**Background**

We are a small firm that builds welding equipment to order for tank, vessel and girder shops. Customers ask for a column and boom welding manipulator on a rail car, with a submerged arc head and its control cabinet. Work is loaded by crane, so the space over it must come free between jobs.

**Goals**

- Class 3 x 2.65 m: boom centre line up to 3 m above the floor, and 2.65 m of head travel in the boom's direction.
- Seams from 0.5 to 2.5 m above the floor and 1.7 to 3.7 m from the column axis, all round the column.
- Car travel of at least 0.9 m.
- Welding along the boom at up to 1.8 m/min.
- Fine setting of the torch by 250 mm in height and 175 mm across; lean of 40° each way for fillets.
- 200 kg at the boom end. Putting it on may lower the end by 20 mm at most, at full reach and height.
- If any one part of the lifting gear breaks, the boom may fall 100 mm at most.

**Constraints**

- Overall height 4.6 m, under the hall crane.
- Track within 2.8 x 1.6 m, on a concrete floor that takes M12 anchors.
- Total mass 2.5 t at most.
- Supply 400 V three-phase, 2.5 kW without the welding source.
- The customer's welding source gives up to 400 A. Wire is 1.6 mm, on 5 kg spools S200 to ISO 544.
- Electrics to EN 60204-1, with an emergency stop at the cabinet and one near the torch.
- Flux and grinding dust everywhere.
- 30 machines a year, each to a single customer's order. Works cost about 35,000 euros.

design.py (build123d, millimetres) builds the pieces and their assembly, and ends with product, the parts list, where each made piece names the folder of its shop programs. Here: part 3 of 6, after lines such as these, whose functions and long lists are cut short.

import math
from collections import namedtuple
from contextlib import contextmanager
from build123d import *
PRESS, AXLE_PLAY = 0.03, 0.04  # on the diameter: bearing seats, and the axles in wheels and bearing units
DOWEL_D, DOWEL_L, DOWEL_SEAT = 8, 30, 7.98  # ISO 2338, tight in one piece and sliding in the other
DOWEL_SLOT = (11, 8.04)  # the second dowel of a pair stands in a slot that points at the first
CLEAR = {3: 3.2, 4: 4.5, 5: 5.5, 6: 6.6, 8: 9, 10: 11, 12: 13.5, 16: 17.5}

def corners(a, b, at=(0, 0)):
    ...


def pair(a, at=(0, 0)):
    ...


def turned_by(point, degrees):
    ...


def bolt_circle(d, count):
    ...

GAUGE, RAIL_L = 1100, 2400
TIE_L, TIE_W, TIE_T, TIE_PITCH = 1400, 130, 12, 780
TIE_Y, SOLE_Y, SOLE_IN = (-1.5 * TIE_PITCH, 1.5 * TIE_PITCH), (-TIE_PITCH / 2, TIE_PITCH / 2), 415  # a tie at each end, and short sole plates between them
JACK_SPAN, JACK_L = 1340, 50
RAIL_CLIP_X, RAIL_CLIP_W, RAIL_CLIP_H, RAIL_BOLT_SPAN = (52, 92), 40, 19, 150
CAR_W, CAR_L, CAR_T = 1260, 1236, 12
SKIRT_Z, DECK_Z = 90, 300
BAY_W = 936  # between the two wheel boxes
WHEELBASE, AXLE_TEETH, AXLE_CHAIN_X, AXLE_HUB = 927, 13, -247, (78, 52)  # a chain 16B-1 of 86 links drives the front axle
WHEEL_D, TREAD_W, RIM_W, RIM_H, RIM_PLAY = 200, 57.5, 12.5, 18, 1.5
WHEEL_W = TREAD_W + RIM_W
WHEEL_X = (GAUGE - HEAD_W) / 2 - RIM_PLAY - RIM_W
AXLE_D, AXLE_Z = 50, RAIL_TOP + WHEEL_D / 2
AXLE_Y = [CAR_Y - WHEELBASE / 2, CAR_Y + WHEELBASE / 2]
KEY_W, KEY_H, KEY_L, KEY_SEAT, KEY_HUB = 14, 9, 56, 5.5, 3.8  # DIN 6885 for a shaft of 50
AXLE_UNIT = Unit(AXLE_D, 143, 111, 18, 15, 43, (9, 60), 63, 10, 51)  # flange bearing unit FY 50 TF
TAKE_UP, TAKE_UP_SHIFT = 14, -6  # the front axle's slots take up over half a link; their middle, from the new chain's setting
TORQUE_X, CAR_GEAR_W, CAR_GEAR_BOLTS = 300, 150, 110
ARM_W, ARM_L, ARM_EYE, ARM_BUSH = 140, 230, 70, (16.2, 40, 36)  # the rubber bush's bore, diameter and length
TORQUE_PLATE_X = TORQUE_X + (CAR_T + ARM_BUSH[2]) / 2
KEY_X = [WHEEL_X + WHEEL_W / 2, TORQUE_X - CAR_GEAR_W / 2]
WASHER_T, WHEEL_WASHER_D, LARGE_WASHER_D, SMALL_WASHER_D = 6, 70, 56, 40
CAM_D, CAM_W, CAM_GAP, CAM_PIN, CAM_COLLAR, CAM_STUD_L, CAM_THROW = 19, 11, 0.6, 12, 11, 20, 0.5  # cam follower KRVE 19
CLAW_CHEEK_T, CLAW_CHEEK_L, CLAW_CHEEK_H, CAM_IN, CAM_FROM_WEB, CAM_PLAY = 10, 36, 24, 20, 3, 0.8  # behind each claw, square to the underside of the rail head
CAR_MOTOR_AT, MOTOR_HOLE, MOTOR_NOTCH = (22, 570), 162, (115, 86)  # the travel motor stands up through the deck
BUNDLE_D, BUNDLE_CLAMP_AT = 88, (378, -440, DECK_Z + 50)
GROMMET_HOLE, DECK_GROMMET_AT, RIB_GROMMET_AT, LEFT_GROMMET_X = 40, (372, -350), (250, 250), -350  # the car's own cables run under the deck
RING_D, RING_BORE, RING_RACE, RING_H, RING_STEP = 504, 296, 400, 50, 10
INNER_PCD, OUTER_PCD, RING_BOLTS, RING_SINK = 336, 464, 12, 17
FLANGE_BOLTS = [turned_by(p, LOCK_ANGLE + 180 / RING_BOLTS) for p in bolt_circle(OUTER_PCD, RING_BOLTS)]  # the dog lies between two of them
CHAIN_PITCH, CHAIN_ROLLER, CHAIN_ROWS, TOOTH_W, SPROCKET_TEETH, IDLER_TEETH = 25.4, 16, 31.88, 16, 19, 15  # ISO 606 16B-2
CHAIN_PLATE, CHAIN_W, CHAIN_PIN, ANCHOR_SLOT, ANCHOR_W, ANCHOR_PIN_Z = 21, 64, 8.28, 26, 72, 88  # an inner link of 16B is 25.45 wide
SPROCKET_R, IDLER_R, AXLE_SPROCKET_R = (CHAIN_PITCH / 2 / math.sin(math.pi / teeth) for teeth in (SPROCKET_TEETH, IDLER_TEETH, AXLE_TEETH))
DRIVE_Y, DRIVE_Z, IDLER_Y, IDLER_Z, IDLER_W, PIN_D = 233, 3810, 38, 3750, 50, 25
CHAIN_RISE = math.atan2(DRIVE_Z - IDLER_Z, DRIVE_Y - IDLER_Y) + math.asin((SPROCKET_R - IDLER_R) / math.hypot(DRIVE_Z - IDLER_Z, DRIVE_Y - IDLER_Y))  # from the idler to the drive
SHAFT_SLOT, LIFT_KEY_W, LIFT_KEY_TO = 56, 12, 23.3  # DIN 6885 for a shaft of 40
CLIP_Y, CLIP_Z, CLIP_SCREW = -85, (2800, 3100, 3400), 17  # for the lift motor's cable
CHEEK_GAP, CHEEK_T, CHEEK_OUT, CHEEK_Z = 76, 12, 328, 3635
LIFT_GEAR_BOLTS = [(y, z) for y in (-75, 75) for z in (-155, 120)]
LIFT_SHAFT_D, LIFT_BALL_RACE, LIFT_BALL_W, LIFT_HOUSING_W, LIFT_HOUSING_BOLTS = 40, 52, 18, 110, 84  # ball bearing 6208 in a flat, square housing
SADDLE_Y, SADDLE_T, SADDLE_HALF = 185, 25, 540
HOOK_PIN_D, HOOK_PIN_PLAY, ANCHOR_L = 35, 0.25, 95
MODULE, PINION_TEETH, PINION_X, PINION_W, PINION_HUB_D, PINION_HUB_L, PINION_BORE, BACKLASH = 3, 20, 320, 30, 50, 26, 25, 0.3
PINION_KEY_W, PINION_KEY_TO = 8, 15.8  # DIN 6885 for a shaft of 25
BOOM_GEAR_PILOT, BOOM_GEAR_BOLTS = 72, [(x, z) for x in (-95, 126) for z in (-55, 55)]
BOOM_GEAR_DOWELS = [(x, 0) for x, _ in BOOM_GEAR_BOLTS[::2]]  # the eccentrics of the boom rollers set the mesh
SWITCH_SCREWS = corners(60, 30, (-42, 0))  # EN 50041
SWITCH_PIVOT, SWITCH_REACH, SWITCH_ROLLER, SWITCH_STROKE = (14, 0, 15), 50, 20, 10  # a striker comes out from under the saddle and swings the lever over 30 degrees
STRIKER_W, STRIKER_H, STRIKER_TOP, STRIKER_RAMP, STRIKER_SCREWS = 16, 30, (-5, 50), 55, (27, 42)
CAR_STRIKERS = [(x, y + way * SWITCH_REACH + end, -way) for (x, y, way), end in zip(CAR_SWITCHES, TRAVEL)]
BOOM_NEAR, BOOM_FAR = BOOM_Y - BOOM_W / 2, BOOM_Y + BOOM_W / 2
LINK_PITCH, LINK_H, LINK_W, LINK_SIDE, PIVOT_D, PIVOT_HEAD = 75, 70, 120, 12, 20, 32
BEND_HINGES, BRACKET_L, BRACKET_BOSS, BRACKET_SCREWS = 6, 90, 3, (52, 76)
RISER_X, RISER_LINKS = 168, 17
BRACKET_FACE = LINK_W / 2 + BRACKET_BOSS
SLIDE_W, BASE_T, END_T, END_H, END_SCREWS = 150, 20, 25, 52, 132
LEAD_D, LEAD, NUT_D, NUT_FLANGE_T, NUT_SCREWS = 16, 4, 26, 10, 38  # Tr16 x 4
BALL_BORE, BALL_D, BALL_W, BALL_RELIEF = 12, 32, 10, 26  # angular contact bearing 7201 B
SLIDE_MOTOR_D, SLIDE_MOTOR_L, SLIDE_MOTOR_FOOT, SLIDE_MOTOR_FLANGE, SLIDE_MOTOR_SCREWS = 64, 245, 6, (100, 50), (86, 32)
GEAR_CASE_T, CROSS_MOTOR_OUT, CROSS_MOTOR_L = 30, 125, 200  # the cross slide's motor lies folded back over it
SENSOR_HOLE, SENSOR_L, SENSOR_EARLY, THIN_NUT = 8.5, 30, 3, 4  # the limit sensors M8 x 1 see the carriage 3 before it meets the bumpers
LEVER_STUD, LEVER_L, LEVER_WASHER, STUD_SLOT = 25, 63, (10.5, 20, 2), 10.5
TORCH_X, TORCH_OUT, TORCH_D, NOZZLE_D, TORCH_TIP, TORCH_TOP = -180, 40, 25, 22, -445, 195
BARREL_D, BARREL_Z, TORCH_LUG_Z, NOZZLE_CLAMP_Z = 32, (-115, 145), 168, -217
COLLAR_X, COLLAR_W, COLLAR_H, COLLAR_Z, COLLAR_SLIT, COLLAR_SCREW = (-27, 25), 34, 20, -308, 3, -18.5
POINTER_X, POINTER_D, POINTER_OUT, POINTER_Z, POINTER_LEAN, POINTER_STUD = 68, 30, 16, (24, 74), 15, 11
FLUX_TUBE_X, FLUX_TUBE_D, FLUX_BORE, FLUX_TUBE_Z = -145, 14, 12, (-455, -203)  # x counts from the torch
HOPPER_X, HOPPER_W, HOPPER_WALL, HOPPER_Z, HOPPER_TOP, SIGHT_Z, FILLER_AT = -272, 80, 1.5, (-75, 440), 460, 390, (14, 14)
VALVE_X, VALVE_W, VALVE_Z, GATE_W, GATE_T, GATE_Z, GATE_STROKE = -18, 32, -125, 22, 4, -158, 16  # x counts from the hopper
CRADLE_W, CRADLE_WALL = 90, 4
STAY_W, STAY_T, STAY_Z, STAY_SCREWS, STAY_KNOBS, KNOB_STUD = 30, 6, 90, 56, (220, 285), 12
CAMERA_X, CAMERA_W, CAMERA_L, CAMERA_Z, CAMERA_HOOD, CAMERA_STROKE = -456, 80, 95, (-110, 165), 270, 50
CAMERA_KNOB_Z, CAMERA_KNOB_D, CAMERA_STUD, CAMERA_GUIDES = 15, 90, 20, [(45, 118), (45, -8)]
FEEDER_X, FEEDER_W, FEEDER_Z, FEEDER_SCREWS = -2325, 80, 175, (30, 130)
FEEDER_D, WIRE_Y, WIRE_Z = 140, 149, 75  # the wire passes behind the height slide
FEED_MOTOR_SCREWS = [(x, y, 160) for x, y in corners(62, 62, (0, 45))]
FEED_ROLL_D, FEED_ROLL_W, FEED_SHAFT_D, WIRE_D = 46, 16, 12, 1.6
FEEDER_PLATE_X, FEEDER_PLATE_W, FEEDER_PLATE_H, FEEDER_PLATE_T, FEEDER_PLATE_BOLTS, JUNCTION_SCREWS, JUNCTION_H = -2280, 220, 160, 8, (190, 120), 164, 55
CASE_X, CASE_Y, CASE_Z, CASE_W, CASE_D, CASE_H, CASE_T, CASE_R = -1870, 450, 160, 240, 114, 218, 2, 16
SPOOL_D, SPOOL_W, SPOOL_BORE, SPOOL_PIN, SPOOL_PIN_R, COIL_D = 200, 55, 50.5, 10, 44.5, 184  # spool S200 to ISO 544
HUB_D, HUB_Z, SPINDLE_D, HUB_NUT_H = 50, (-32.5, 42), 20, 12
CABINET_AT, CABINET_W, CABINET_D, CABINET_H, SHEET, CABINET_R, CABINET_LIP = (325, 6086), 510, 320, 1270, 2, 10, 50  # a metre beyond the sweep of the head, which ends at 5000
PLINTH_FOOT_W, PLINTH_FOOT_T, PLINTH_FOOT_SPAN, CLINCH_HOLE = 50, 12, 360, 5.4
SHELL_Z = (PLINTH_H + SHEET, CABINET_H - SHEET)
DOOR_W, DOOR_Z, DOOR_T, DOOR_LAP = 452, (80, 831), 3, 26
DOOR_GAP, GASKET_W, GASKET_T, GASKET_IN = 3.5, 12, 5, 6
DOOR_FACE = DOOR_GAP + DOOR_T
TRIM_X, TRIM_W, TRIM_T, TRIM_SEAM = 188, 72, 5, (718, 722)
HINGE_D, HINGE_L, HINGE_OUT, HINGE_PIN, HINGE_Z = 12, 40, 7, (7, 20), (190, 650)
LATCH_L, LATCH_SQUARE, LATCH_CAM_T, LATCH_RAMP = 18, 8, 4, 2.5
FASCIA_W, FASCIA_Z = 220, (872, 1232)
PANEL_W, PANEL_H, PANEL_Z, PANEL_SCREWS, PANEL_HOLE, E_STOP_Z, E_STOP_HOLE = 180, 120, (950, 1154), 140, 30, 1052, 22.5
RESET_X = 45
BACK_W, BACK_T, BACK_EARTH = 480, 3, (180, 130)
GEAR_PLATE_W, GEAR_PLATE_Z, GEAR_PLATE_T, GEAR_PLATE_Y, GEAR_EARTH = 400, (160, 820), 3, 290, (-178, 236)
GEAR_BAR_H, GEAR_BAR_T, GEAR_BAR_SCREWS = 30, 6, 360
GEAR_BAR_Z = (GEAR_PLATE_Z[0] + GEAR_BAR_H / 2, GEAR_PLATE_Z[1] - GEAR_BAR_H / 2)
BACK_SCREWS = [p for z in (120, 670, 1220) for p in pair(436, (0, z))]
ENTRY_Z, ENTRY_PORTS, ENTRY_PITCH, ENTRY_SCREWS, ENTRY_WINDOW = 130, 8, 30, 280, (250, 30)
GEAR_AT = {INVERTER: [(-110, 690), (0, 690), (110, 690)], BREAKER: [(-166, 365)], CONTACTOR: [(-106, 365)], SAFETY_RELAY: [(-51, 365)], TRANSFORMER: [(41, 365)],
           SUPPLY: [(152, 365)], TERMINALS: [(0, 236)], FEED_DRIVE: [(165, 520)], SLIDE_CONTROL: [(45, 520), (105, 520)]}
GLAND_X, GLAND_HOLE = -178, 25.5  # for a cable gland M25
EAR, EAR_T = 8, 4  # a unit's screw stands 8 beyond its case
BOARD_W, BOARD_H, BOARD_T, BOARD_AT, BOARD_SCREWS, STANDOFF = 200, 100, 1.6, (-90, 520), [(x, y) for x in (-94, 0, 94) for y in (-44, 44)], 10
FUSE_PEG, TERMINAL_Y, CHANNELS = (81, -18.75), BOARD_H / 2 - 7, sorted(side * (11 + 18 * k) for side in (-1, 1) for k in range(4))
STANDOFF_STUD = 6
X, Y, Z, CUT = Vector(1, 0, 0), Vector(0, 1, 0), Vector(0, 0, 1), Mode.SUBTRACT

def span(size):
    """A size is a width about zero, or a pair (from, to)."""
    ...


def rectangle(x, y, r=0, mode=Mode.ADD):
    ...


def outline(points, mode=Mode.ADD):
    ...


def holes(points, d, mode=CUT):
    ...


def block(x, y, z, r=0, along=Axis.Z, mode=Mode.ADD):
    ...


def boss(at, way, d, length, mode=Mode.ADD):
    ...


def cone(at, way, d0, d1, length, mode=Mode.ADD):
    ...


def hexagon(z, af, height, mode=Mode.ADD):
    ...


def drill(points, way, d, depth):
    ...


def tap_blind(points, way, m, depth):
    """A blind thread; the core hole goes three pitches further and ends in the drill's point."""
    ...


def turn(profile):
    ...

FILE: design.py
def make_fascia():
    with BuildPart() as part:
        with BuildSketch():
            rectangle(FASCIA_W, FASCIA_Z, 5)
            holes([(x, z) for z in PANEL_Z for x in span(PANEL_SCREWS)], CLEAR[4])
            holes([(0, z) for z in PANEL_Z], PANEL_HOLE)
            holes([(x, E_STOP_Z) for x in (0, RESET_X)], E_STOP_HOLE)
        extrude(amount=SHEET)
    return part.part


GEAR_SCREWS = [(x, z + s) for size, places in GEAR_AT.items() for x, z in places for s in span(size[1] + 2 * EAR)]
GEAR_PLATE_SCREWS = [p for z in GEAR_BAR_Z for p in pair(GEAR_BAR_SCREWS, (0, z))]
BOARD_POSTS = [(BOARD_AT[0] + x, BOARD_AT[1] + z) for x, z in BOARD_SCREWS]


def make_cabinet_back():
    with BuildPart() as part:
        with BuildSketch():
            rectangle(BACK_W, SHELL_Z, 5)
            holes(BACK_SCREWS, CLEAR[4])
            holes([(GLAND_X, ENTRY_Z)], GLAND_HOLE)
            holes([BACK_EARTH], CLEAR[6])
            holes(pair(ENTRY_SCREWS, (0, ENTRY_Z)), 4)
            with Locations((0, ENTRY_Z)):
                RectangleRounded(*ENTRY_WINDOW, 5, mode=CUT)
        extrude(amount=BACK_T)
    return part.part


def make_gear_plate():
    """All the switchgear sits on it, in sight of the open door."""
    with BuildPart() as part:
        with BuildSketch():
            rectangle(GEAR_PLATE_W, GEAR_PLATE_Z, 5)
            holes(GEAR_PLATE_SCREWS + [GEAR_EARTH], CLEAR[6])
            holes(GEAR_SCREWS, 4)
            holes(BOARD_POSTS, 3)
        extrude(amount=GEAR_PLATE_T)
    return part.part


def make_gear_bar():
    with BuildPart() as part:
        with BuildSketch():
            rectangle(CABINET_W - 2 * SHEET, GEAR_BAR_H)
            holes(pair(GEAR_BAR_SCREWS), 6)
        extrude(amount=GEAR_BAR_T)
    return part.part


def make_relay_board():
    with BuildPart() as part:
        with BuildSketch():
            rectangle(BOARD_W, BOARD_H)
            holes(BOARD_SCREWS, CLEAR[3])
            holes([FUSE_PEG], 2.7)
        extrude(amount=BOARD_T)
    return part.part


# Standard parts
HEX_HEAD = {6: (10, 4), 8: (13, 5.3), 10: (16, 6.4), 12: (18, 7.5), 16: (24, 10), 20: (30, 12.5)}
CAP_HEAD = {3: (5.5, 2.5), 4: (7, 3), 5: (8.5, 4), 6: (10, 5), 8: (13, 6), 10: (16, 8), 16: (24, 14)}
BUTTON_HEAD = {4: (7.6, 2.2, 2.5), 5: (9.5, 2.75, 3), 6: (10.5, 3.3, 4)}
NUT_H = {6: 5.2, 8: 6.8, 12: 10.8, 16: 14.8}
SHOULDER_HEAD = {12: (10, 18, 9, 6), 16: (12, 24, 11, 8)}


def make_bolt(m, length):
    with BuildPart() as part:
        hexagon(0, *HEX_HEAD[m])
        boss((0, 0, 0), -Z, m, length)
    return part.part


def make_cap_screw(m, length):
    d, key = CAP_HEAD[m]
    with BuildPart() as part:
        boss((0, 0, 0), Z, d, m)
        boss((0, 0, 0), -Z, m, length)
        hexagon(0.45 * m, key, m, CUT)
    return part.part


def make_button_screw(m, length):
    d, h, key = BUTTON_HEAD[m]
    with BuildPart() as part:
        turn([(0, -length), (m / 2, -length), (m / 2, 0), (d / 2, 0), (d / 2, 0.15 * h), (0.42 * d, 0.55 * h), (0.24 * d, h), (0, h)])
        hexagon(0.4 * h, key, h, CUT)
    return part.part


def make_sunk_screw(m, length):
    with BuildPart() as part:
        turn([(0, -length), (m / 2, -length), (m / 2, -0.62 * m), (1.12 * m, 0), (0, 0)])
        hexagon(-0.44 * m, 5, m, CUT)
    return part.part


def make_set_screw(m, length):
    with BuildPart() as part:
        turn([(0, -length), (0.4 * m, -length), (m / 2, 0.1 * m - length), (m / 2, 0), (0, 0)])
        hexagon(-0.65 * m, m / 2, m, CUT)
    return part.part

def make_nut(m, height=None):
    with BuildPart() as part:
        hexagon(0, HEX_HEAD[m][0], height or NUT_H[m])
        drill([(0, 0, 0)], Z, m, NUT_H[m])
    return part.part


def make_lock_nut():
    with BuildPart() as part:
        hexagon(0, HEX_HEAD[16][0], NUT_H[16])
        cone(Z * NUT_H[16], Z, 22.6, 19.2, 4.8)
        drill([(0, 0, 0)], Z, 16, 20)
    return part.part


def make_clinch_nut():
    with BuildPart() as part:
        turn([(2, -0.9), (CLINCH_HOLE / 2, -0.9), (CLINCH_HOLE / 2, 0), (3.95, 0), (3.95, 2), (2, 2)])
    return part.part


def make_earth_stud():
    with BuildPart() as part:
        turn([(0, 0), (4.5, 0), (4.5, 1), (3, 1), (3, 12), (0, 12)])
    return part.part


def make_cable_clip():
    with BuildPart() as part:
        boss((-7, 0, 7.5), X, 15, 14)
        block(14, (0, CLIP_SCREW + 7), (0, 1.5))
        drill([(-7, 0, 7.5)], X, 12, 14)
        drill([(0, CLIP_SCREW, 0)], Z, CLEAR[5], 1.5)
    return part.part


def make_threaded_rod(m, length):
    with BuildPart() as part:
        boss((0, 0, 0), -Z, m, length)
    return part.part


def make_shoulder_screw(d, length, thread):
    m, head, high, key = SHOULDER_HEAD[d]
    r = d / 2 - 0.02
    with BuildPart() as part:
        turn([(0, -thread), (m / 2, -thread), (m / 2, 0), (r, 0), (r, length), (head / 2, length), (head / 2, length + high), (0, length + high)])
        hexagon(length + high / 2, key, high, CUT)
    return part.part


def make_clamp_lever():
    with BuildPart() as part:
        turn([(0, -LEVER_STUD), (5, -LEVER_STUD), (5, 0), (9, 0), (9, 8), (11, 8), (10, 32), (0, 32)])
        with BuildSketch(Plane.XZ) as handle:
            outline([(0, 16), (LEVER_L, 37), (LEVER_L, 45), (0, 29)])
            fillet(handle.vertices().group_by(Axis.X)[-1], 3)
        extrude(amount=6, both=True)
    return part.part


def make_star_knob():
    with BuildPart() as part:
        turn([(0, -KNOB_STUD), (3, -KNOB_STUD), (3, 0), (7, 0), (7, 10), (16, 12), (16, 19), (13, 21), (0, 21)])
        drill([(*p, 8) for p in bolt_circle(36, 7)], Z, 9, 14)
    return part.part


def make_camera_knob():
    r = CAMERA_KNOB_D / 2
    with BuildPart() as part:
        turn([(0, -CAMERA_STUD), (5, -CAMERA_STUD), (5, 0), (16, 0), (16, 40), (r, 52), (r, 78), (18, 105), (0, 105)])
        drill([(*p, 30) for p in bolt_circle(CAMERA_KNOB_D + 12, 8)], Z, 20, 70)
    return part.part


def make_dowel():
    with BuildPart() as part:
        boss((0, 0, 0), Z, DOWEL_D, DOWEL_L)
        chamfer(part.edges().filter_by(GeomType.CIRCLE), 0.8)
    return part.part


def make_buffer(d, height, m, stud):
    with BuildPart() as part:
        boss((0, 0, 0), Z, d, height)
        fillet(part.edges().sort_by(Axis.Z)[-1], 6)
        boss((0, 0, 0), -Z, m, stud)
    return part.part


def make_grommet():
    r = GROMMET_HOLE / 2
    with BuildPart() as part:
        turn([(r - 3, -3), (r + 4, -3), (r + 4, 0), (r, 0), (r, CAR_T), (r + 4, CAR_T), (r + 4, CAR_T + 3), (r - 3, CAR_T + 3)])
    return part.part


def make_sleeve_clamp():
    """About the sleeve, which runs along y."""
    foot = BUNDLE_CLAMP_AT[2] - DECK_Z
    with BuildPart() as part:
        boss(Y * -12, Y, BUNDLE_D + 8, 24)
        boss((0, 0, 0), -Z, 20, foot)
        boss(Z * -foot, -Z, 10, CAR_T)
        drill([Y * -12], Y, BUNDLE_D, 24)
    return part.part


def make_hold_down_stud():
    """z = 0 is the face on the cheek; turning the eccentric collar sets the roller."""
    with BuildPart() as part:
        boss((0, 0, 0), Z, CAM_PIN, CAM_GAP + CAM_W)
        boss((0, 0, 0), Z, 15, CAM_GAP - 0.1)
        boss((CAM_THROW, 0, 0), -Z, CAM_COLLAR - 0.04, CLAW_CHEEK_T - 1)
        boss((0, 0, 0), -Z, 8, CAM_STUD_L)
        hexagon(-CAM_STUD_L, 4, 4, CUT)
    return part.part


def make_key():
    with BuildPart() as part:
        with BuildSketch():
            SlotOverall(KEY_L, KEY_W)
        extrude(amount=KEY_H)
    return part.part


def make_ring(bore, d, width):
    with BuildPart() as part:
        boss((0, 0, 0), Z, d, width)
        drill([(0, 0, 0)], Z, bore, width)
    return part.part


def make_bearing_housing(unit):
    with BuildPart() as part:
        block(unit.w, unit.w, (0, unit.foot), 14)
        cone((0, 0, unit.foot), Z, unit.bolts + 6, unit.bolts - 6, unit.height - unit.foot)
        drill([(0, 0, 0)], Z, unit.race + 0.1, unit.height)
        drill(corners(unit.bolts, unit.bolts), Z, unit.hole, unit.foot)
    return part.part


UNIT_GRUBS = [Vector(turned_by((1, 0), a)) for a in (-60, 60)]


def make_bearing_insert(unit):
    with BuildPart() as part:
        boss(Z * unit.ring[0], Z, unit.race, unit.ring[1] - unit.ring[0])
        drill([(0, 0, 0)], Z, unit.bore, unit.ring[1])
        for out in UNIT_GRUBS:
            drill([out * 15 + Z * unit.grub_z], out, unit.grub, unit.race)
    return part.part


def make_slewing_inner_ring():
    with BuildPart() as part:
        boss((0, 0, 0), Z, RING_RACE - 0.1, RING_H)
        drill([(0, 0, 0)], Z, RING_BORE, RING_H)
        with Locations(*[(x, y, RING_H) for x, y in bolt_circle(INNER_PCD, RING_BOLTS)]):
            CounterBoreHole(CLEAR[16] / 2, 13, RING_SINK)
    return part.part


def make_slewing_outer_ring():
    with BuildPart() as part:
        boss((0, 0, 0), Z, RING_D, RING_H)
        drill([(0, 0, 0)], Z, RING_RACE, RING_H)
        drill(FLANGE_BOLTS, Z, 16, RING_H)
        for angle in (15, 105, 195, 285):  # grease nipples
            way = Vector(turned_by((1, 0), angle))
            boss(way * (RING_D / 2 - 1) + Z * RING_H / 2, way, 10, 7)
    return part.part


# Drives
def ac_motor(at, way, length):
    """A finned motor of frame 80 with the cowl over its brake and fan."""
    at, finned = Vector(at), length - 140
    boss(at, way, 150, 14)
    with BuildSketch(Plane(at + way * 14, z_dir=way)) as fins:
        Circle(64)
        with PolarLocations(67, 20):
            Rectangle(14, 5)
    extrude(fins.sketch, finned)
    boss(at + way * (14 + finned), way, 150, 110)
    cone(at + way * (length - 16), way, 150, 122, 16)


def make_car_motor():
    """About the axle, which runs along x; x = 0 is the face on the torque arm."""
    x, y, z = CAR_MOTOR_AT[0] - TORQUE_X, CAR_MOTOR_AT[1] - AXLE_Y[1], DECK_Z - CAR_T - AXLE_Z
    with BuildPart() as part:
        block((-CAR_GEAR_W, 0), (-85, 135), 166, 45, Axis.X)
        block((x - 65, -CAR_GEAR_W), (32, 125), (-35, 70), 20, Axis.X)
        boss((x, y, 40), Z, 100, z - 40)
        ac_motor((x, y, z), Z, 310)
        block((x + 55, x + 112), (y - 40, y + 40), (z + 25, z + 110), 8, Axis.X)
        drill([(0, 0, 0)], -X, 60, CAR_GEAR_W)
        drill([(-2.9, 0, 0)], -X, 70.1, CAR_GEAR_W - 5.8)
        drill([(0, *p) for p in corners(CAR_GEAR_BOLTS, CAR_GEAR_BOLTS)], -X, 10, 18)
    return part.part


def make_car_motor_shaft():
    with BuildPart() as part:
        boss((-3, 0, 0), -X, 70, CAR_GEAR_W - 6)
        drill([(0, 0, 0)], -X, AXLE_D, CAR_GEAR_W)
        block((-CAR_GEAR_W, 0), KEY_W, (0, AXLE_D / 2 + KEY_HUB), mode=CUT)
    return part.part


def make_lift_motor():
    """About the output shaft, which runs along x; x = 0 is the face on the cheek."""
    with BuildPart() as part:
        block((-14, 0), (-95, 100), (-172, 136), 15, Axis.X)
        block((-150, -14), (-95, 103), (-135, 100), 30, Axis.X)
        boss((-150, 0, 0), -X, 130, 8)
        block((-150, -35), (103, 235), (-150, -35), 15, Axis.Y)
        ac_motor((-100, 187, -150), -Z, 300)
        block((-145, -55), (245, 305), (-270, -180), 8, Axis.Y)
        drill([(0, 0, 0)], -X, 50.1, 130)
        drill([(0, y, z) for y, z in LIFT_GEAR_BOLTS], -X, CLEAR[12], 14)
    return part.part


SPROCKET_W, LIFT_SHAFT_L = CHAIN_ROWS + TOOTH_W, CHEEK_GAP + 2 * CHEEK_T + LIFT_BALL_W - 1


def make_lift_motor_shaft():
    shoulder = CHEEK_T + (CHEEK_GAP - SPROCKET_W) / 2
    with BuildPart() as part:
        boss((-129.9, 0, 0), X, 50, 129.9 + shoulder)
        boss((shoulder, 0, 0), X, LIFT_SHAFT_D - AXLE_PLAY, LIFT_SHAFT_L - shoulder)
        chamfer(part.edges().sort_by(Axis.X)[-1], 1)
        block((shoulder + 4, shoulder + 67), LIFT_KEY_W, (0, LIFT_KEY_TO - 0.3))
        tap_blind([X * LIFT_SHAFT_L], -X, 12, 24)
    return part.part


def make_lift_bearing_housing():
    with BuildPart() as part:
        block(LIFT_HOUSING_W, LIFT_HOUSING_W, (0, LIFT_BALL_W), 12)
        drill([(0, 0, 0)], Z, LIFT_BALL_RACE + 0.1, LIFT_BALL_W)
        drill([(0, 0, z) for z in (0, LIFT_BALL_W - 1)], Z, 70, 1)  # the seals lie behind the faces
        drill(corners(LIFT_HOUSING_BOLTS, LIFT_HOUSING_BOLTS), Z, CLEAR[10], LIFT_BALL_W)
    return part.part


def sprocket_teeth(r, count, rows):
    """Rows of teeth to ISO 606, about z."""
    with BuildSketch(*[Plane.XY.offset(z) for z in rows]) as teeth:
        Circle(r + 6)
        with PolarLocations(r, count):
            Circle(CHAIN_ROLLER / 2, mode=CUT)
            Polygon((-3, -7.3), (9, -12.5), (9, 12.5), (-3, 7.3), align=None, mode=CUT)
    extrude(teeth.sketch, TOOTH_W / 2, both=True)


def sprocket_rims(r, count):
    sprocket_teeth(r, count, span(CHAIN_ROWS))
    boss(Z * -SPROCKET_W / 2, Z, 2 * r - 32, SPROCKET_W)


def make_axle_sprocket():
    with BuildPart() as part:
        sprocket_teeth(AXLE_SPROCKET_R, AXLE_TEETH, [0])
        boss((0, 0, 0), Z, *AXLE_HUB)
        drill([Z * -TOOTH_W], Z, AXLE_D, 100)
        block((0, AXLE_D / 2 + KEY_HUB), KEY_W, 150, mode=CUT)
        drill([Z * (AXLE_HUB[1] - 20)], -X, 8, AXLE_HUB[0])
    return part.part


def make_axle_chain():
    """The side plates straddle the teeth; the rollers are drawn as one band"""
    with BuildPart() as part:
        for r, width, mode in ((CHAIN_PLATE / 2, CHAIN_W / 2, Mode.ADD), (6, TOOTH_W + 1, CUT), (-CHAIN_PLATE / 2, CHAIN_W / 2, CUT)):
            with BuildSketch():
                SlotCenterToCenter(WHEELBASE, 2 * (AXLE_SPROCKET_R + r))
            extrude(amount=width / 2, both=True, mode=mode)
    return part.part


def make_lift_chain():
    """The stretch over both sprockets, about the driven one; the two hanging runs change their length and are drawn as strands"""
    idler, far, over = Vector(IDLER_Y - DRIVE_Y, IDLER_Z - DRIVE_Z), 2 * SPROCKET_R, Vector(-math.sin(CHAIN_RISE), math.cos(CHAIN_RISE))
    with BuildPart() as part:
        for r, width, rows, mode in ((CHAIN_PLATE / 2, CHAIN_W, [0], Mode.ADD), (6, TOOTH_W + 1, span(CHAIN_ROWS), CUT), (-CHAIN_PLATE / 2, CHAIN_W, [0], CUT)):
            with BuildSketch(*[Plane.XY.offset(z) for z in rows]):
                Circle(SPROCKET_R + r)
                holes([idler], 2 * (IDLER_R + r), Mode.ADD)
                outline([tuple(p)[:2] for p in (over * (SPROCKET_R + r), idler + over * (IDLER_R + r), idler - Y * (IDLER_R + r), Y * -(SPROCKET_R + r))])
            extrude(amount=width / 2, both=True, mode=mode)
        with BuildSketch():
            outline([(0, 0), (far, 0), (far, far), (idler.X - far, far), (idler.X - far, idler.Y), (idler.X, idler.Y)])
        extrude(amount=CHAIN_W, both=True, mode=Mode.INTERSECT)
    return part.part


def make_drive_sprocket():
    with BuildPart() as part:
        sprocket_rims(SPROCKET_R, SPROCKET_TEETH)
        boss((0, 0, 0), Z, LIFT_BALL_RACE, CHEEK_GAP / 2 + CHEEK_T)
        drill([Z * -SPROCKET_W], Z, LIFT_SHAFT_D, 150)
        block((0, LIFT_KEY_TO), LIFT_KEY_W, 150, mode=CUT)
    return part.part


def make_idler_sprocket():
    with BuildPart() as part:
        sprocket_rims(IDLER_R, IDLER_TEETH)
        drill([Z * -SPROCKET_W], Z, 40.1, 2 * SPROCKET_W)
    return part.part


def make_chain_anchor():
    with BuildPart() as part:
        boss((0, 0, 0), -Z, 16, ANCHOR_L)
        block(30, 24, (0, 65))
        block(ANCHOR_W, 24, (58, ANCHOR_PIN_Z + 12), 8, Axis.X)
        for x in span(CHAIN_ROWS):
            block((x - ANCHOR_SLOT / 2, x + ANCHOR_SLOT / 2), 30, (ANCHOR_PIN_Z - 13, ANCHOR_PIN_Z + 13), mode=CUT)
        boss((-ANCHOR_W / 2 - 3, 0, ANCHOR_PIN_Z), X, CHAIN_PIN, ANCHOR_W + 6)
    return part.part


def make_boom_motor():
    """About the output shaft, which runs along y; y = 0 is the face on the saddle."""
    with BuildPart() as part:
        block((-110, 139), (-12, 0), 150, 15, Axis.Y)
        boss((0, 0, 0), Y, BOOM_GEAR_PILOT - 4, 4)
        boss((0, -12, 0), -Y, 110, 28)
        block((-72, 110), (-145, -40), 144, 22, Axis.Y)
        boss((0, -145, 0), -Y, 95, 6)
        ac_motor((56, -93, 72), Z, 280)
        block((100, 140), (-137, -49), (100, 190), 8, Axis.X)
        drill([(0, 4, 0)], -Y, 35.1, 130)
        drill([(x, 0, z) for x, z in BOOM_GEAR_BOLTS], -Y, CLEAR[10], 12)
        with BuildSketch(Plane.XZ):
            holes(BOOM_GEAR_DOWELS[:1], DOWEL_D, Mode.ADD)
            with Locations(BOOM_GEAR_DOWELS[1]):
                SlotOverall(*DOWEL_SLOT)
        extrude(amount=12, mode=CUT)
    return part.part


PINION_FACE = BOOM_NEAR - 2


def make_boom_motor_shaft():
    shoulder = PINION_FACE - PINION_W - PINION_HUB_L - SADDLE_Y
    with BuildPart() as part:
        boss((0, -125.9, 0), Y, 35, 125.9 + shoulder)
        boss((0, shoulder, 0), Y, PINION_BORE - AXLE_PLAY, 54)
        chamfer(part.edges().sort_by(Axis.Y)[-1], 1)
        block(PINION_KEY_W, (shoulder + 4, shoulder + 49), (0, PINION_KEY_TO - 0.3))
    return part.part


def make_slide_motor():
    with BuildPart() as part:
        block(*SLIDE_MOTOR_FLANGE, (0, SLIDE_MOTOR_FOOT), 5)
        boss((0, 0, 0), Z, 52, 25)
        boss((0, 0, 25), Z, SLIDE_MOTOR_D - 8, 65)
        boss((0, 0, 90), Z, SLIDE_MOTOR_D, SLIDE_MOTOR_L - 90)
        fillet(part.edges().sort_by(Axis.Z)[-1], 14)
        boss((0, 0, 120), -Y, 18, 50)  # keyed M12 socket
        drill([(0, 0, 0)], Z, 22.1, 24)
        drill(corners(*SLIDE_MOTOR_SCREWS), Z, CLEAR[5], SLIDE_MOTOR_FOOT)
    return part.part


def make_cross_motor():
    """z = 0 is the face on the slide's end; the motor points back from the gear case."""
    r = SLIDE_MOTOR_D / 2
    with BuildPart() as part:
        boss((CROSS_MOTOR_OUT, 0, 0), -Z, SLIDE_MOTOR_D - 2, CROSS_MOTOR_L)
        fillet(part.edges().sort_by(Axis.Z)[0], 14)
        block((-SLIDE_MOTOR_FLANGE[0] / 2 - 2, CROSS_MOTOR_OUT + r), SLIDE_MOTOR_D, (0, GEAR_CASE_T), 20)
        boss((CROSS_MOTOR_OUT, 0, -70), -Y, 18, 45)  # keyed M12 socket
        drill([(0, 0, 0)], Z, 22.1, 24)
        drill(corners(*SLIDE_MOTOR_SCREWS), Z, CLEAR[5], GEAR_CASE_T)
    return part.part


def make_slide_motor_shaft():
    with BuildPart() as part:
        with BuildSketch(Plane.XY.offset(1)):
            Circle(11)
            holes([(0, 0)], BALL_BORE)
            rectangle(10, (BALL_BORE / 2 - 1.5, 8))
        extrude(amount=22.9)
    return part.part


def make_lead_screw(slide):
    """Along z, with its ends machined; the motor's end has a flat."""
    half = slide / 2 - END_T
    with BuildPart() as part:
        boss(Z * -half, Z, LEAD_D, 2 * half)
        boss(Z * -(half + BALL_W + 1), Z, BALL_BORE, 2 * half + BALL_W + END_T + 21)
        block(BALL_BORE, (BALL_BORE / 2 - 1.5, BALL_BORE), (slide / 2, slide), mode=CUT)
    return part.part


def make_lead_nut():
    with BuildPart() as part:
        boss((0, 0, 0), Z, 48, NUT_FLANGE_T)
        boss((0, 0, 0), -Z, NUT_D - 0.05, 34)
        drill([Z * NUT_FLANGE_T], -Z, LEAD_D + 0.1, 50)
        drill(pair(NUT_SCREWS), Z, CLEAR[5], NUT_FLANGE_T)
    return part.part


def make_limit_switch():
    """x = 0 is the edge of the saddle."""
    with BuildPart() as part:
        block((-80, -4), 40, (0, 30), 3)
        block((-65, -19), 38, (30, 38), 3)
        block((-4, 26), 24, (3, 27), 3)
        drill([SWITCH_PIVOT], -Y, 8.1, 12)
        drill(SWITCH_SCREWS, Z, 5.3, 30)
    return part.part


def make_switch_lever(top):
    """The striker's top passes at z = top."""
    x, _, z = SWITCH_PIVOT
    roller = top + math.copysign(1, top) * (SWITCH_STROKE - SWITCH_ROLLER / 2)
    with BuildPart() as part:
        with BuildSketch(Plane.XZ.offset(12.1)):
            SlotCenterPoint((x, (z + roller) / 2), (x, z), 12)
        extrude(amount=5)
        boss(SWITCH_PIVOT, -Y, 8, 15)
        boss((x, -12.1, roller), Y, SWITCH_ROLLER, 18)
    return part.part


def make_limit_sensor():
    with BuildPart() as part:
        boss((0, 0, 0), Z, 8, SENSOR_L)
    return part.part


def make_beacon():
    with BuildPart() as part:
        turn([(0, -20), (8, -20), (8, 0), (20, 0), (20, 45), (25, 50), (25, 108), (18, 115), (0, 115)])
    return part.part


def make_vent_plug():
    with BuildPart() as part:
        turn([(0, -12), (8, -12), (8, 0), (11, 0), (11, 22), (15, 24), (15, 36), (11, 40), (0, 40)])
    return part.part


# Cable chains: a link runs along x from its forked end, and bends toward +z
def side_bands(x0, x1, fork, tongue):
    """Both side bands; each is halved in thickness where it laps the next link."""
    inside, lap, outside = LINK_W / 2 - LINK_SIDE, LINK_W / 2 - LINK_SIDE / 2, LINK_W / 2
    for side in (-1, 1):
        block((x0, x1), (side * inside, side * outside), LINK_H)
        if fork:
            boss((x0, side * lap, 0), Y * side, LINK_H, LINK_SIDE / 2)
            boss((x0, side * inside, 0), Y * side, LINK_H + 1, LINK_SIDE / 2, CUT)
            block((x0, x0 + 19), (side * inside, side * lap), LINK_H, mode=CUT)
            drill([(x0, side * lap, 0)], Y * side, PIVOT_D + 0.3, LINK_SIDE)
        if tongue:
            boss((x1, side * inside, 0), Y * side, LINK_H, LINK_SIDE / 2)
            boss((x1, side * (lap - 0.3), 0), Y * side, LINK_H + 1, LINK_SIDE, CUT)
            block((x1 - 19, x1), (side * (lap - 0.3), side * outside), LINK_H, mode=CUT)
            drill([(x1, side * inside, 0)], Y * side, PIVOT_D, LINK_SIDE)


def cross_bars(x):
    for side in (-1, 1):
        block((x - 11, x + 11), LINK_W - 2 * LINK_SIDE, (side * (LINK_H / 2 - 7), side * LINK_H / 2))


def make_chain_link():
    with BuildPart() as part:
        side_bands(0, LINK_PITCH, True, True)
        cross_bars(LINK_PITCH / 2)
    return part.part


def make_chain_pivots():
    """The two pivots of one joint."""
    with BuildPart() as part:
        for side in (-1, 1):
            boss(Y * side * (LINK_W / 2 - LINK_SIDE), Y * side, PIVOT_D, LINK_SIDE + 0.3)
            boss(Y * side * (LINK_W / 2 + 0.3), Y * side, PIVOT_HEAD, 1.5)
    return part.part


def bracket_pads(x, way):
    for side in (-1, 1):
        block((x + way * 40, x + way * BRACKET_L), (side * LINK_W / 2, side * BRACKET_FACE), LINK_H)
        drill([(x + way * s, side * BRACKET_FACE, 0) for s in BRACKET_SCREWS], Y * -side, 6, LINK_SIDE + BRACKET_BOSS)


def make_chain_start():
    with BuildPart() as part:
        side_bands(-BRACKET_L, 0, False, True)
        bracket_pads(0, -1)
        block((-BRACKET_L, -26), LINK_W - 2 * LINK_SIDE, (LINK_H / 2 - 7, LINK_H / 2))
    return part.part


def make_chain_end():
    with BuildPart() as part:
        side_bands(0, BRACKET_L, True, False)
        bracket_pads(0, 1)
        cross_bars(LINK_PITCH / 2)
    return part.part


def make_riser_chain():
    """The run that is screwed straight to the column at both ends."""
    length = RISER_LINKS * LINK_PITCH
    with BuildPart() as part:
        side_bands(-BRACKET_L, length + BRACKET_L, False, False)
        bracket_pads(0, -1)
        bracket_pads(length, 1)
        for k in range(RISER_LINKS):
            cross_bars((k + 0.5) * LINK_PITCH)
        drill([(k * LINK_PITCH, -LINK_W / 2, 0) for k in range(RISER_LINKS + 1)], Y, PIVOT_D, LINK_W)
    return part.part


def make_riser_pivots():
    pivots = make_chain_pivots()
    with BuildPart() as part:
        with Locations(*[(k * LINK_PITCH, 0, 0) for k in range(RISER_LINKS + 1)]):
            add(pivots)
    return part.part


# Welding set
def make_torch():
    """Contact tube with its cable lug, nozzle extension and contact tip; z = 0 on the tilt pivot."""
    r, nozzle = TORCH_D / 2, NOZZLE_D / 2
    with BuildPart() as part:
        turn([(1, TORCH_TIP), (8, TORCH_TIP), (nozzle, TORCH_TIP + 8), (nozzle, NOZZLE_CLAMP_Z - 28), (r, NOZZLE_CLAMP_Z - 25), (r, TORCH_TOP), (1, TORCH_TOP)])
        block((8, 50), 12, (TORCH_LUG_Z - 18, TORCH_LUG_Z + 18), 4, Axis.Y)
    return part.part


def make_nozzle_clamp():
    """Holds the nozzle extension in the contact tube."""
    with BuildPart() as part:
        with BuildSketch():
            Circle(TORCH_D / 2 + 4)
            rectangle((-27, 0), 14, 2)
            holes([(0, 0)], TORCH_D)
            rectangle((-27, 0), 2, mode=CUT)
        extrude(amount=COLLAR_H / 2, both=True)
        boss((-21, -7, 0), Y, 5, 14)
        boss((-21, -7, 0), -Y, 8.5, 5)
    return part.part


def funnel(inset, mode):
    """The hopper's skin, or its inside, through four rounded squares."""
    levels = [(VALVE_X, VALVE_Z + 10, VALVE_W + 4), *[(0, z, HOPPER_W) for z in HOPPER_Z], (0, HOPPER_TOP - inset, HOPPER_W - 18)]
    sections = []
    for x, z, w in levels:
        with BuildSketch(Plane((x, 0, z))) as section:
            rectangle(w - 2 * inset, w - 2 * inset, 8 - inset)
        sections.append(section.sketch)
    loft(sections, ruled=True, mode=mode)


def make_flux_hopper():
    with BuildPart() as part:
        funnel(0, Mode.ADD)
        block(STAY_W, (-CRADLE_W / 2, 0), (STAY_KNOBS[0] - 15, STAY_KNOBS[1] + 15))
        funnel(HOPPER_WALL, CUT)
        block((VALVE_X - VALVE_W / 2 - 2, VALVE_X + VALVE_W / 2 + 2), VALVE_W + 4, (VALVE_Z, VALVE_Z + 10), 8)
        drill([(VALVE_X, 0, VALVE_Z)], Z, 24, 10)
        drill([(*FILLER_AT, HOPPER_TOP)], -Z, 26, HOPPER_WALL)
        drill([(HOPPER_W / 2, 0, SIGHT_Z)], -X, 32, HOPPER_WALL)
        drill([(0, -CRADLE_W / 2, z) for z in STAY_KNOBS], Y, 6, 10)
    return part.part


def make_sight_glass():
    with BuildPart() as part:
        turn([(0, -HOPPER_WALL), (16, -HOPPER_WALL), (16, 0), (22, 0), (22, 6), (20, 8), (15, 8), (15, 5), (0, 5)])
    return part.part


def make_filler_cap():
    with BuildPart() as part:
        turn([(0, -8), (13, -8), (13, 0), (15, 0), (15, 28), (20, 30), (20, 52), (14, 58), (0, 58)])
        drill([Z * -8], Z, 22, 58)
    return part.part


def make_flux_valve():
    """About its inlet; under the gate the passage slants to the socket of the flux tube."""
    socket, low, high = Vector(TORCH_X + FLUX_TUBE_X - HOPPER_X - VALVE_X, CRADLE_W / 2 - TORCH_OUT, FLUX_TUBE_Z[1] + 1), GATE_Z - 8, VALVE_Z + 10
    with BuildPart() as part:
        block(VALVE_W, VALVE_W, (low, VALVE_Z), 4)
        boss(Z * VALVE_Z, Z, 24, 10)
        boss(socket, -Z, FLUX_TUBE_D + 8, 13)
        for d, mode in ((FLUX_TUBE_D + 8, Mode.ADD), (FLUX_BORE, CUT)):
            with BuildSketch(Plane(Z * low), Plane(socket)):
                Circle(d / 2)
            loft(mode=mode)
        drill([Z * low], Z, FLUX_BORE, high - low)
        cone(Z * high, -Z, 21, FLUX_BORE, 10, CUT)
        drill([socket], -Z, FLUX_TUBE_D + 1, 13)
        block(VALVE_W, GATE_W + 0.1, (GATE_Z - GATE_T / 2 - 0.05, GATE_Z + GATE_T / 2 + 0.05), mode=CUT)
    return part.part


def make_flux_gate():
    """Drawn shut; its two grips end the stroke."""
    left, right = -VALVE_W / 2 - GATE_STROKE, VALVE_W / 2
    with BuildPart() as part:
        block((left, right), GATE_W, GATE_T)
        for grip in ((left - 30, left), (right, right + 55)):
            block(grip, GATE_W + 4, 20, 5, Axis.X)
        drill([(-GATE_STROKE, 0, -GATE_T / 2)], Z, FLUX_BORE, GATE_T)
    return part.part


def make_seam_camera():
    """x = 0 is the face on its bracket."""
    with BuildPart() as part:
        block((0, CAMERA_L), CAMERA_W, CAMERA_Z, 6)
        boss((CAMERA_L / 2, 0, CAMERA_Z[0]), -Z, 62, 50)
        drill([(CAMERA_L / 2, 0, CAMERA_Z[0] - 50)], Z, 48, 6)
        boss((CAMERA_L, 0, CAMERA_Z[0] + 22), X, 20, 12)  # keyed socket
        drill([Z * CAMERA_KNOB_Z], X, 10, 20)
        drill([(x, -CAMERA_W / 2, z) for x, z in CAMERA_GUIDES], Y, 6, 22)
    return part.part


def make_camera_trim():
    """The hood over the camera's lamp."""
    with BuildPart() as part:
        block((0, CAMERA_L), CAMERA_W, (CAMERA_Z[1], CAMERA_HOOD))
        fillet(part.edges().filter_by(Axis.Y).group_by(Axis.Z)[-1].sort_by(Axis.X)[0], 80)
        fillet([e for face in part.faces().filter_by(Axis.Y) for e in face.edges() if e.center().Z > CAMERA_Z[1] + 1 and e.center().X < CAMERA_L - 1], 6)
    return part.part


def make_pointer_clamp():
    """About its pivot; the arm screws into the torch collar, and the fork grips the pointer's stem."""
    arm = POINTER_X - COLLAR_X[1]
    with BuildPart() as part:
        boss(Y * -11, Y, 22, 22)
        chamfer(part.edges().filter_by(GeomType.CIRCLE), 2)
        boss((0, 0, 0), -X, 8, arm)
        boss((0, 0, 0), -X, 6, arm + POINTER_STUD)
        with BuildSketch(Plane.XZ):
            Circle(7.1)
            outline([(-3, 0), (-3, 15), *[turned_by((3, z), -2 * POINTER_LEAN) for z in (15, 0)]])
            holes([(0, 0)], 5)
        extrude(amount=3.02, both=True, mode=CUT)
    return part.part


def make_pointer():
    with BuildPart() as part:
        boss((POINTER_OUT, 0, POINTER_Z[0]), Z, POINTER_D, POINTER_Z[1] - POINTER_Z[0])
        chamfer(part.edges().filter_by(GeomType.CIRCLE), 3)
        drill([(POINTER_OUT, 0, POINTER_Z[0])], Z, 8, 3)
        with BuildSketch(Plane.XZ):
            Circle(7)
            rectangle(6, (0, POINTER_Z[0] + 20))
            holes([(0, 0)], 5.05)
        extrude(amount=3, both=True)
    return part.part


def make_wire_feeder():
    """y = 0 is the face on the feeder plate."""
    rolls = [(0, FEEDER_D, WIRE_Z + z) for z in span(FEED_ROLL_D)]
    with BuildPart() as part:
        block(FEEDER_W, (0, FEEDER_D), (0, 160), 8)
        for side in (-1, 1):  # liner sockets
            block((side * 24, side * FEEDER_W / 2), (FEEDER_D - 8, FEEDER_D + 18), (WIRE_Z - 9, WIRE_Z + 9))
            drill([(side * 24, WIRE_Y, WIRE_Z)], X * side, 5, FEEDER_W)
        boss((FEEDER_W / 2 + 30, 45, 150), Z, 22, 150)  # pressure screw
        block((0, FEEDER_W / 2 + 45), (30, 60), (135, 155))
        drill([(0, 0, z) for z in FEEDER_SCREWS], Y, 8, 16)
        drill(FEED_MOTOR_SCREWS, -Z, 5, 13)
        drill(rolls, -Y, FEED_SHAFT_D + 0.05, 40)
        drill([Vector(p) - Y * 40 for p in rolls], -Y, 2 * FEED_SHAFT_D + 1, 10.2)
    return part.part


def make_feed_roll():
    """z = 0 is the groove for the wire; the shaft ends in the gear case."""
    r, half, shaft, inside = FEED_ROLL_D / 2, FEED_ROLL_W / 2, FEED_SHAFT_D / 2, FEEDER_D - WIRE_Y - 40.1
    with BuildPart() as part:
        turn([(0, inside - 10), (2 * shaft, inside - 10), (2 * shaft, inside), (shaft, inside), (shaft, -half), (r, -half), (r, -1.1), (r - 1.1, 0), (r, 1.1), (r, half), (0, half)])
        hexagon(half, 13, 5)
    return part.part


def make_feeder_motor():
    with BuildPart() as part:
        block(FEEDER_W - 4, (7, 83), (160, 166), 6)
        drill(FEED_MOTOR_SCREWS, Z, CLEAR[5], 6)
        boss((0, 45, 160), Z, SLIDE_MOTOR_D - 8, 70)
        boss((0, 45, 230), Z, SLIDE_MOTOR_D, 195)
        fillet(part.edges().sort_by(Axis.Z)[-1], 14)
    return part.part


def make_junction_box():
    with BuildPart() as part:
        block(140, 150, (0, JUNCTION_H), 10)
        block(JUNCTION_SCREWS + 16, 30, (0, EAR_T), 4)
        for x, y in corners(64, 70):  # keyed sockets
            boss((x, y, JUNCTION_H), Z, 28, 16)
        drill(pair(JUNCTION_SCREWS), Z, CLEAR[5], EAR_T)
        drill([Z * JUNCTION_H], -Z, 22, 45)  # for the emergency stop
    return part.part


def make_spool_spindle():
    """Stands on the case's welded side; its thick end houses the drag brake, and its stud holds the loose side."""
    side, (front, rear) = CASE_D / 2, HUB_Z
    with BuildPart() as part:
        turn([(0, -side), (30, -side), (30, front), (SPINDLE_D / 2, front), (SPINDLE_D / 2, rear + 0.1), (16, rear + 0.1), (16, side), (6, side), (6, side + 16), (0, side + 16)])
        drill([Z * -side], Z, 12, 26)
    return part.part


def make_spool_hub():
    front, rear = HUB_Z
    with BuildPart() as part:
        boss(Z * front, Z, HUB_D, rear - front)
        boss(Z * front, Z, 110, -SPOOL_W / 2 - front)
        boss((SPOOL_PIN_R, 0, -SPOOL_W / 2), Z, SPOOL_PIN - 0.5, 10)
        drill([Z * front], Z, SPINDLE_D + 0.1, rear - front)
    return part.part


def make_hub_nut():
    with BuildPart() as part:
        with BuildSketch():
            Circle(38)
            holes([(0, 0)], HUB_D)
            holes(bolt_circle(84, 8), 16)
        extrude(amount=HUB_NUT_H)
    return part.part


def make_wire_spool():
    half = [(SPOOL_BORE / 2, SPOOL_W / 2), (SPOOL_D / 2, SPOOL_W / 2), (SPOOL_D / 2, SPOOL_W / 2 - 4), (COIL_D / 2, SPOOL_W / 2 - 4)]
    with BuildPart() as part:
        turn(half + [(x, -z) for x, z in half[::-1]])
        drill([(SPOOL_PIN_R, 0, -SPOOL_W / 2)], Z, SPOOL_PIN, SPOOL_W)
    return part.part


def make_wire_outlet():
    with BuildPart() as part:
        turn([(2.5, -16), (6, -16), (6, 0), (11, 0), (11, 14), (7, 20), (2.5, 20)])
    return part.part


def make_case_dryer():
    with BuildPart() as part:
        turn([(2.5, -16), (6, -16), (6, 0), (22, 0), (22, 60), (10, 80), (2.5, 80)])
    return part.part


# Switchgear; z = 0 is the mounting face
def make_switchgear(size):
    w, h, d = size
    with BuildPart() as part:
        block(w, h, (0, 0.7 * d), 3)
        block(w - 6, 0.55 * h, (0, d), 3)
        block(30, h + 4 * EAR, (0, EAR_T), 3)
        drill([(0, y) for y in span(h + 2 * EAR)], Z, CLEAR[4], EAR_T)
    return part.part


def make_cable_entry():
    with BuildPart() as part:
        block(ENTRY_SCREWS + 20, 50, (0, 12), 6)
        drill([((k - (ENTRY_PORTS - 1) / 2) * ENTRY_PITCH, 0) for k in range(ENTRY_PORTS)], Z, 20, 12)
        drill(pair(ENTRY_SCREWS), Z, CLEAR[4], 12)
    return part.part

def make_operator_panel():
    with BuildPart() as part:
        block(PANEL_W, PANEL_H, (0, 12), 6)
        block((-75, -5), (15, 45), (11, 12), mode=CUT)
        boss((40, 5, 12), Z, 36, 18)
        for x, y in corners(44, 28, (-42, -26)):
            boss((x, y, 12), Z, 18, 4)
        boss((0, 0, 0), -Z, 20, 16)
        drill(pair(PANEL_SCREWS), Z, 4, 9)
    return part.part


def make_emergency_stop():
    with BuildPart() as part:
        turn([(0, -40), (9, -40), (9, -18), (11, -18), (11, 0), (16, 0), (16, 10), (10, 10), (10, 18), (20, 18), (20, 26), (12, 31), (0, 31)])
    return part.part


def make_reset_button():
    with BuildPart() as part:
        turn([(0, -40), (9, -40), (9, -18), (11, -18), (11, 0), (15, 0), (15, 10), (12, 10), (12, 13), (0, 13)])
    return part.part


def make_main_switch():
    """z = 0 is the inside of the wall."""
    with BuildPart() as part:
        block(55, 70, (-55, 0), 4)
        boss((0, 0, 0), Z, 22, 12)
    return part.part


def make_main_switch_handle():
    """Screws onto the switch's neck; it is drawn as one with its moving part"""
    with BuildPart() as part:
        block(64, 64, (0, 5), 6)
        boss((0, 0, 0), Z, 56, 16)
        block(14, 60, (0, 34), 4)
        drill([(0, 0, 0)], Z, 22, 12)
        drill([(-7, y, 25) for y in (-16, 0, 16)], X, 8, 14)
    return part.part


def make_hinge_half(pin):
    """Its welding edge points along x."""
    with BuildPart() as part:
        with BuildSketch():
            Circle(HINGE_D / 2)
            rectangle((0, HINGE_OUT), HINGE_D / 2)
        extrude(amount=HINGE_L)
        if pin:
            boss(Z * HINGE_L, Z, *HINGE_PIN)
        else:
            drill([(0, 0, 0)], Z, HINGE_PIN[0] + 0.1, HINGE_PIN[1] + 1)
    return part.part


def make_door_gasket():
    with BuildPart() as part:
        with BuildSketch():
            for inset, mode in ((GASKET_IN, Mode.ADD), (GASKET_IN + GASKET_W, CUT)):
                rectangle(DOOR_W - 2 * inset, (DOOR_Z[0] + inset, DOOR_Z[1] - inset), DOOR_LAP - inset, mode)
        extrude(amount=GASKET_T)
    return part.part


def make_latch_housing():
    """z = 0 is the face of the trim, for all three parts of the latch."""
    with BuildPart() as part:
        block(28, (-170, 18), (0, 4), 6)
        boss((0, 0, 0), -Z, 22, LATCH_L - 0.2)
        drill([Z * 4], -Z, 14.1, LATCH_L + 4)
    return part.part


def make_latch_handle():
    with BuildPart() as part:
        block(18, (-160, 11), (4.1, 15), 5)
        boss(Z * 5, -Z, 14, LATCH_L + 5)
        block(LATCH_SQUARE, LATCH_SQUARE, (0.5 - LATCH_L - LATCH_CAM_T, 0))
        drill([Z * -(LATCH_L + LATCH_CAM_T)], Z, 6, 15)
    return part.part


def make_latch_cam():
    """Its raised tip rides up behind the edge of the opening and squeezes the gasket by 30 %."""
    foot = -(TRIM_T + DOOR_FACE + SHEET + LATCH_RAMP)
    with BuildPart() as part:
        block((-40, 10), 19, (-LATCH_L - LATCH_CAM_T, -LATCH_L), 4)
        boss((-30, 0, -LATCH_L), Z, 18, LATCH_L + foot)
        cone((-30, 0, foot), Z, 18, 5, LATCH_RAMP)
        block(LATCH_SQUARE + 0.1, LATCH_SQUARE + 0.1, (-2 * LATCH_L, 0), mode=CUT)
    return part.part


def make_stop_nut():
    with BuildPart() as part:
        hexagon(0, 28, 6)
        drill([(0, 0, 0)], Z, 22, 6)
    return part.part


def make_mains_gland():
    with BuildPart() as part:
        hexagon(0, 33, 7)
        turn([(0, -10), (12.5, -10), (12.5, 0), (15, 0), (15, 24), (11, 30), (0, 30)])
        drill([Z * -10], Z, 16.5, 40)
    return part.part


def make_gland_nut():
    with BuildPart() as part:
        hexagon(0, 32, 6)
        drill([(0, 0, 0)], Z, 25, 6)
    return part.part


def make_standoff():
    with BuildPart() as part:
        hexagon(0, 5.5, STANDOFF)
        boss((0, 0, 0), -Z, 3, STANDOFF_STUD)
        drill([Z * STANDOFF], -Z, 3, 6)
    return part.part


# Where each copy sits, what it moves with, and when it is fitted
PLACES, BODIES, JOINS, JOINTS, COUPLES, FOLLOWERS, LOOPS, ORDER = {}, {"track": []}, [], [], [], [], [], []
BENCHES = [ORDER]


def pose(at, z, x=None):
    return Plane(at, x_dir=x, z_dir=z).location


def facing(x, y, z):
    """A plate that faces the front: its thickness runs from y toward -y."""
    return pose((x, y, z), -Y, X)


def edgewise(x, y, z):
    """A plate seen on edge from the front: its thickness runs from x toward +x."""
    return pose((x, y, z), X, Y)


def copy_of(piece, body, place):
    PLACES.setdefault(piece, []).append(place)
    BODIES.setdefault(body, []).append(f"{piece}-{len(PLACES[piece])}")
    return BODIES[body][-1]


def step(names, way=None, travel=60, **more):
    BENCHES[-1].append({"put": names, **({"from": list(way), "travel": travel} if way is not None else {}), **more})
    return names


def put(piece, body, places, way=None, travel=60, **more):
    return step([copy_of(piece, body, p) for p in (places if isinstance(places, list) else [places])], way, travel, **more)


def put_unit(parts, way=None, travel=60, **more):
    return step([copy_of(*part) for part in parts], way, travel, **more)


def screws(piece, body, points, way):
    """Screws whose heads bear at these points and look along `way`."""
    return put(piece, body, [pose(p, way) for p in points], way, int(piece.rpartition("x")[2]) + 3)


def join(how, these, *those):
    JOINS.extend([a, b, how] for a in these for others in those for b in others)
    return these


@contextmanager
def group(name, way=None, travel=60, **more):
    BENCHES.append([])
    yield
    steps = BENCHES.pop()
    BENCHES[-1].append({"group": name, "steps": steps})
    step(["@" + name], way, travel, **more)


def joint(name, kind, on, moves, at, axis, **more):
    JOINTS.append({"name": name, "type": kind, "on": on, "moves": moves, "at": list(at), "axis": list(axis), **more})


def end_screw(washer, body, at, way):
    put(washer, body, pose(at, way), way, 20)
    screws("Bolt M12x25", body, [Vector(at) + way * WASHER_T], way)


def screw_from_side(piece, body, at, way, side):
    """A screw that is brought in from the side, and then along its axis."""
    put(piece, body, pose(at, way), path=[list(way * 80), list(side)])


def earth(sheet, at, way, body="track"):
    join("weld", put("Earth stud", body, pose(at, way), way), sheet)
    put("Nut M6", body, pose(at + way, way), way)


def earth_bolt(at, way, t):
    put("Earth bolt", "track", pose(at - way * t, -way), -way, 20)
    put("Nut M6", "track", pose(at, way), way)


def dowels(body, points, way, tight_in):
    """Driven in against `way` until their rear ends stand at these points."""
    join("press", put("Dowel", body, [pose(p, -way) for p in points], way, DOWEL_L + 12), tight_in)


def fit_bearing_unit(kind, unit, fixed, turning, at, up, way, travel):
    frame = Plane(at, x_dir=Y, z_dir=up)
    put_unit([(kind + " bearing housing", fixed, frame.location), (kind + " bearing insert", turning, frame.location)], way, travel)
    for out in (frame.from_local_coords(v) - at for v in UNIT_GRUBS):
        screws(f"Set screw M{unit.grub}x{unit.grub}", turning, [at + up * unit.grub_z + out * ((unit.bore - AXLE_PLAY) / 2 + unit.grub)], out)


def lay_track():
    put("Tie", "track", [Pos(0, y, 0) for y in TIE_Y], Z)
    put("Sole plate", "track", [pose(Y * y, Z, out) for y in SOLE_Y for out in (-X, X)], Z)
    jacks = [(x, y) for y in TIE_Y + SOLE_Y for x in span(JACK_SPAN)]  # levelling screws with their lock nuts
    put("Nut M12", "track", [Pos(*p, TIE_T) for p in jacks], Z)
    screws(f"Bolt M12x{JACK_L}", "track", [(*p, JACK_L) for p in jacks], Z)
    for x in span(GAUGE):
        put("Rail", "track", Pos(x, 0, TIE_T), Z, 100)
        put("Rail clip", "track", [pose((x, y, TIE_T), Z, out) for y in TIE_Y + SOLE_Y for out in (-X, X)], Z)
        screws("Bolt M10x30", "track", [(x + s, y, TIE_T + RAIL_CLIP_H) for y in TIE_Y + SOLE_Y for s in span(RAIL_BOLT_SPAN)], Z)
    for x, y, way in CAR_STRIKERS:
        fit_block("Striker", STRIKER_H, "Cap screw M6x40", STRIKER_SCREWS, "track", (x, y, TIE_T), Z, Y * way)


def build_wheelset(body, y, driven):
    at, key_z = Vector(0, y, AXLE_Z), AXLE_Z + AXLE_D / 2 - KEY_SEAT
    gear, eye = at + X * TORQUE_X, at + (TORQUE_PLATE_X, -ARM_L, 0)
    with group(body, path=[*([] if driven else [[0, TAKE_UP_SHIFT, 0]]), [0, 0, -550]]):
        put("Axle", body, Pos(at))
        if driven:
            put("Key", body, Pos(KEY_X[1], y, key_z), Z)
            with group("car drive", X, 800):
                put_unit([("Car motor", "car", Pos(gear)), ("Car motor shaft", body, Pos(gear))])
                arm = put("Torque arm", "car", edgewise(*gear), X)
                screws("Bolt M10x25", "car", [gear + (CAR_T, *p) for p in corners(CAR_GEAR_BOLTS, CAR_GEAR_BOLTS)], X)
                join("press", put("Torque bush", "car", pose(eye, -X), X), arm)
        put("Key", body, Pos(-KEY_X[1], y, key_z), Z)
        put("Axle sprocket", body, pose(at + X * AXLE_CHAIN_X, X, Z), -X, 420)
        screws("Set screw M8x16", body, [at + (AXLE_CHAIN_X + AXLE_HUB[1] - 20, 0, (AXLE_PLAY - AXLE_D) / 2 - 16)], -Z)
        for out in (-X, X):
            fit_bearing_unit("Axle", AXLE_UNIT, "car", body, at + out * BAY_W / 2, -out, out, 200)
            put("Wheel spacer", body, pose(at + out * WHEEL_X, -out), out, 150)
            put("Key", body, Pos(out.X * KEY_X[0], y, key_z), Z)
            wheel = put("Wheel", body, pose(at + out * WHEEL_X, out, Z), out, 100)
            end_screw("Wheel washer", body, at + out * (WHEEL_X + WHEEL_W), out)
    for side in (-1, 1):
        for p in corners(AXLE_UNIT.bolts, AXLE_UNIT.bolts, (y, AXLE_Z)):
            put("Lock nut M16", "car", pose((side * (BAY_W / 2 + CAR_T), *p), X * side), path=[[0, math.copysign(45, p[0] - y), 0], [0, 0, -250]])
            screw_from_side("Bolt M16x50", "car", (side * (BAY_W / 2 - AXLE_UNIT.foot), *p), X * -side, Z * -250)
    joint(body, "hinge", "car", body, at, X)
    if driven:
        screw_from_side("Bolt M16x50", "car", eye - X * ARM_BUSH[2], -X, Z * -250)
        COUPLES.append({"follows": body, "drive": "travel", "ratio": math.degrees(2 / WHEEL_D), "between": [wheel[0], "Rail-2"], "friction": True})
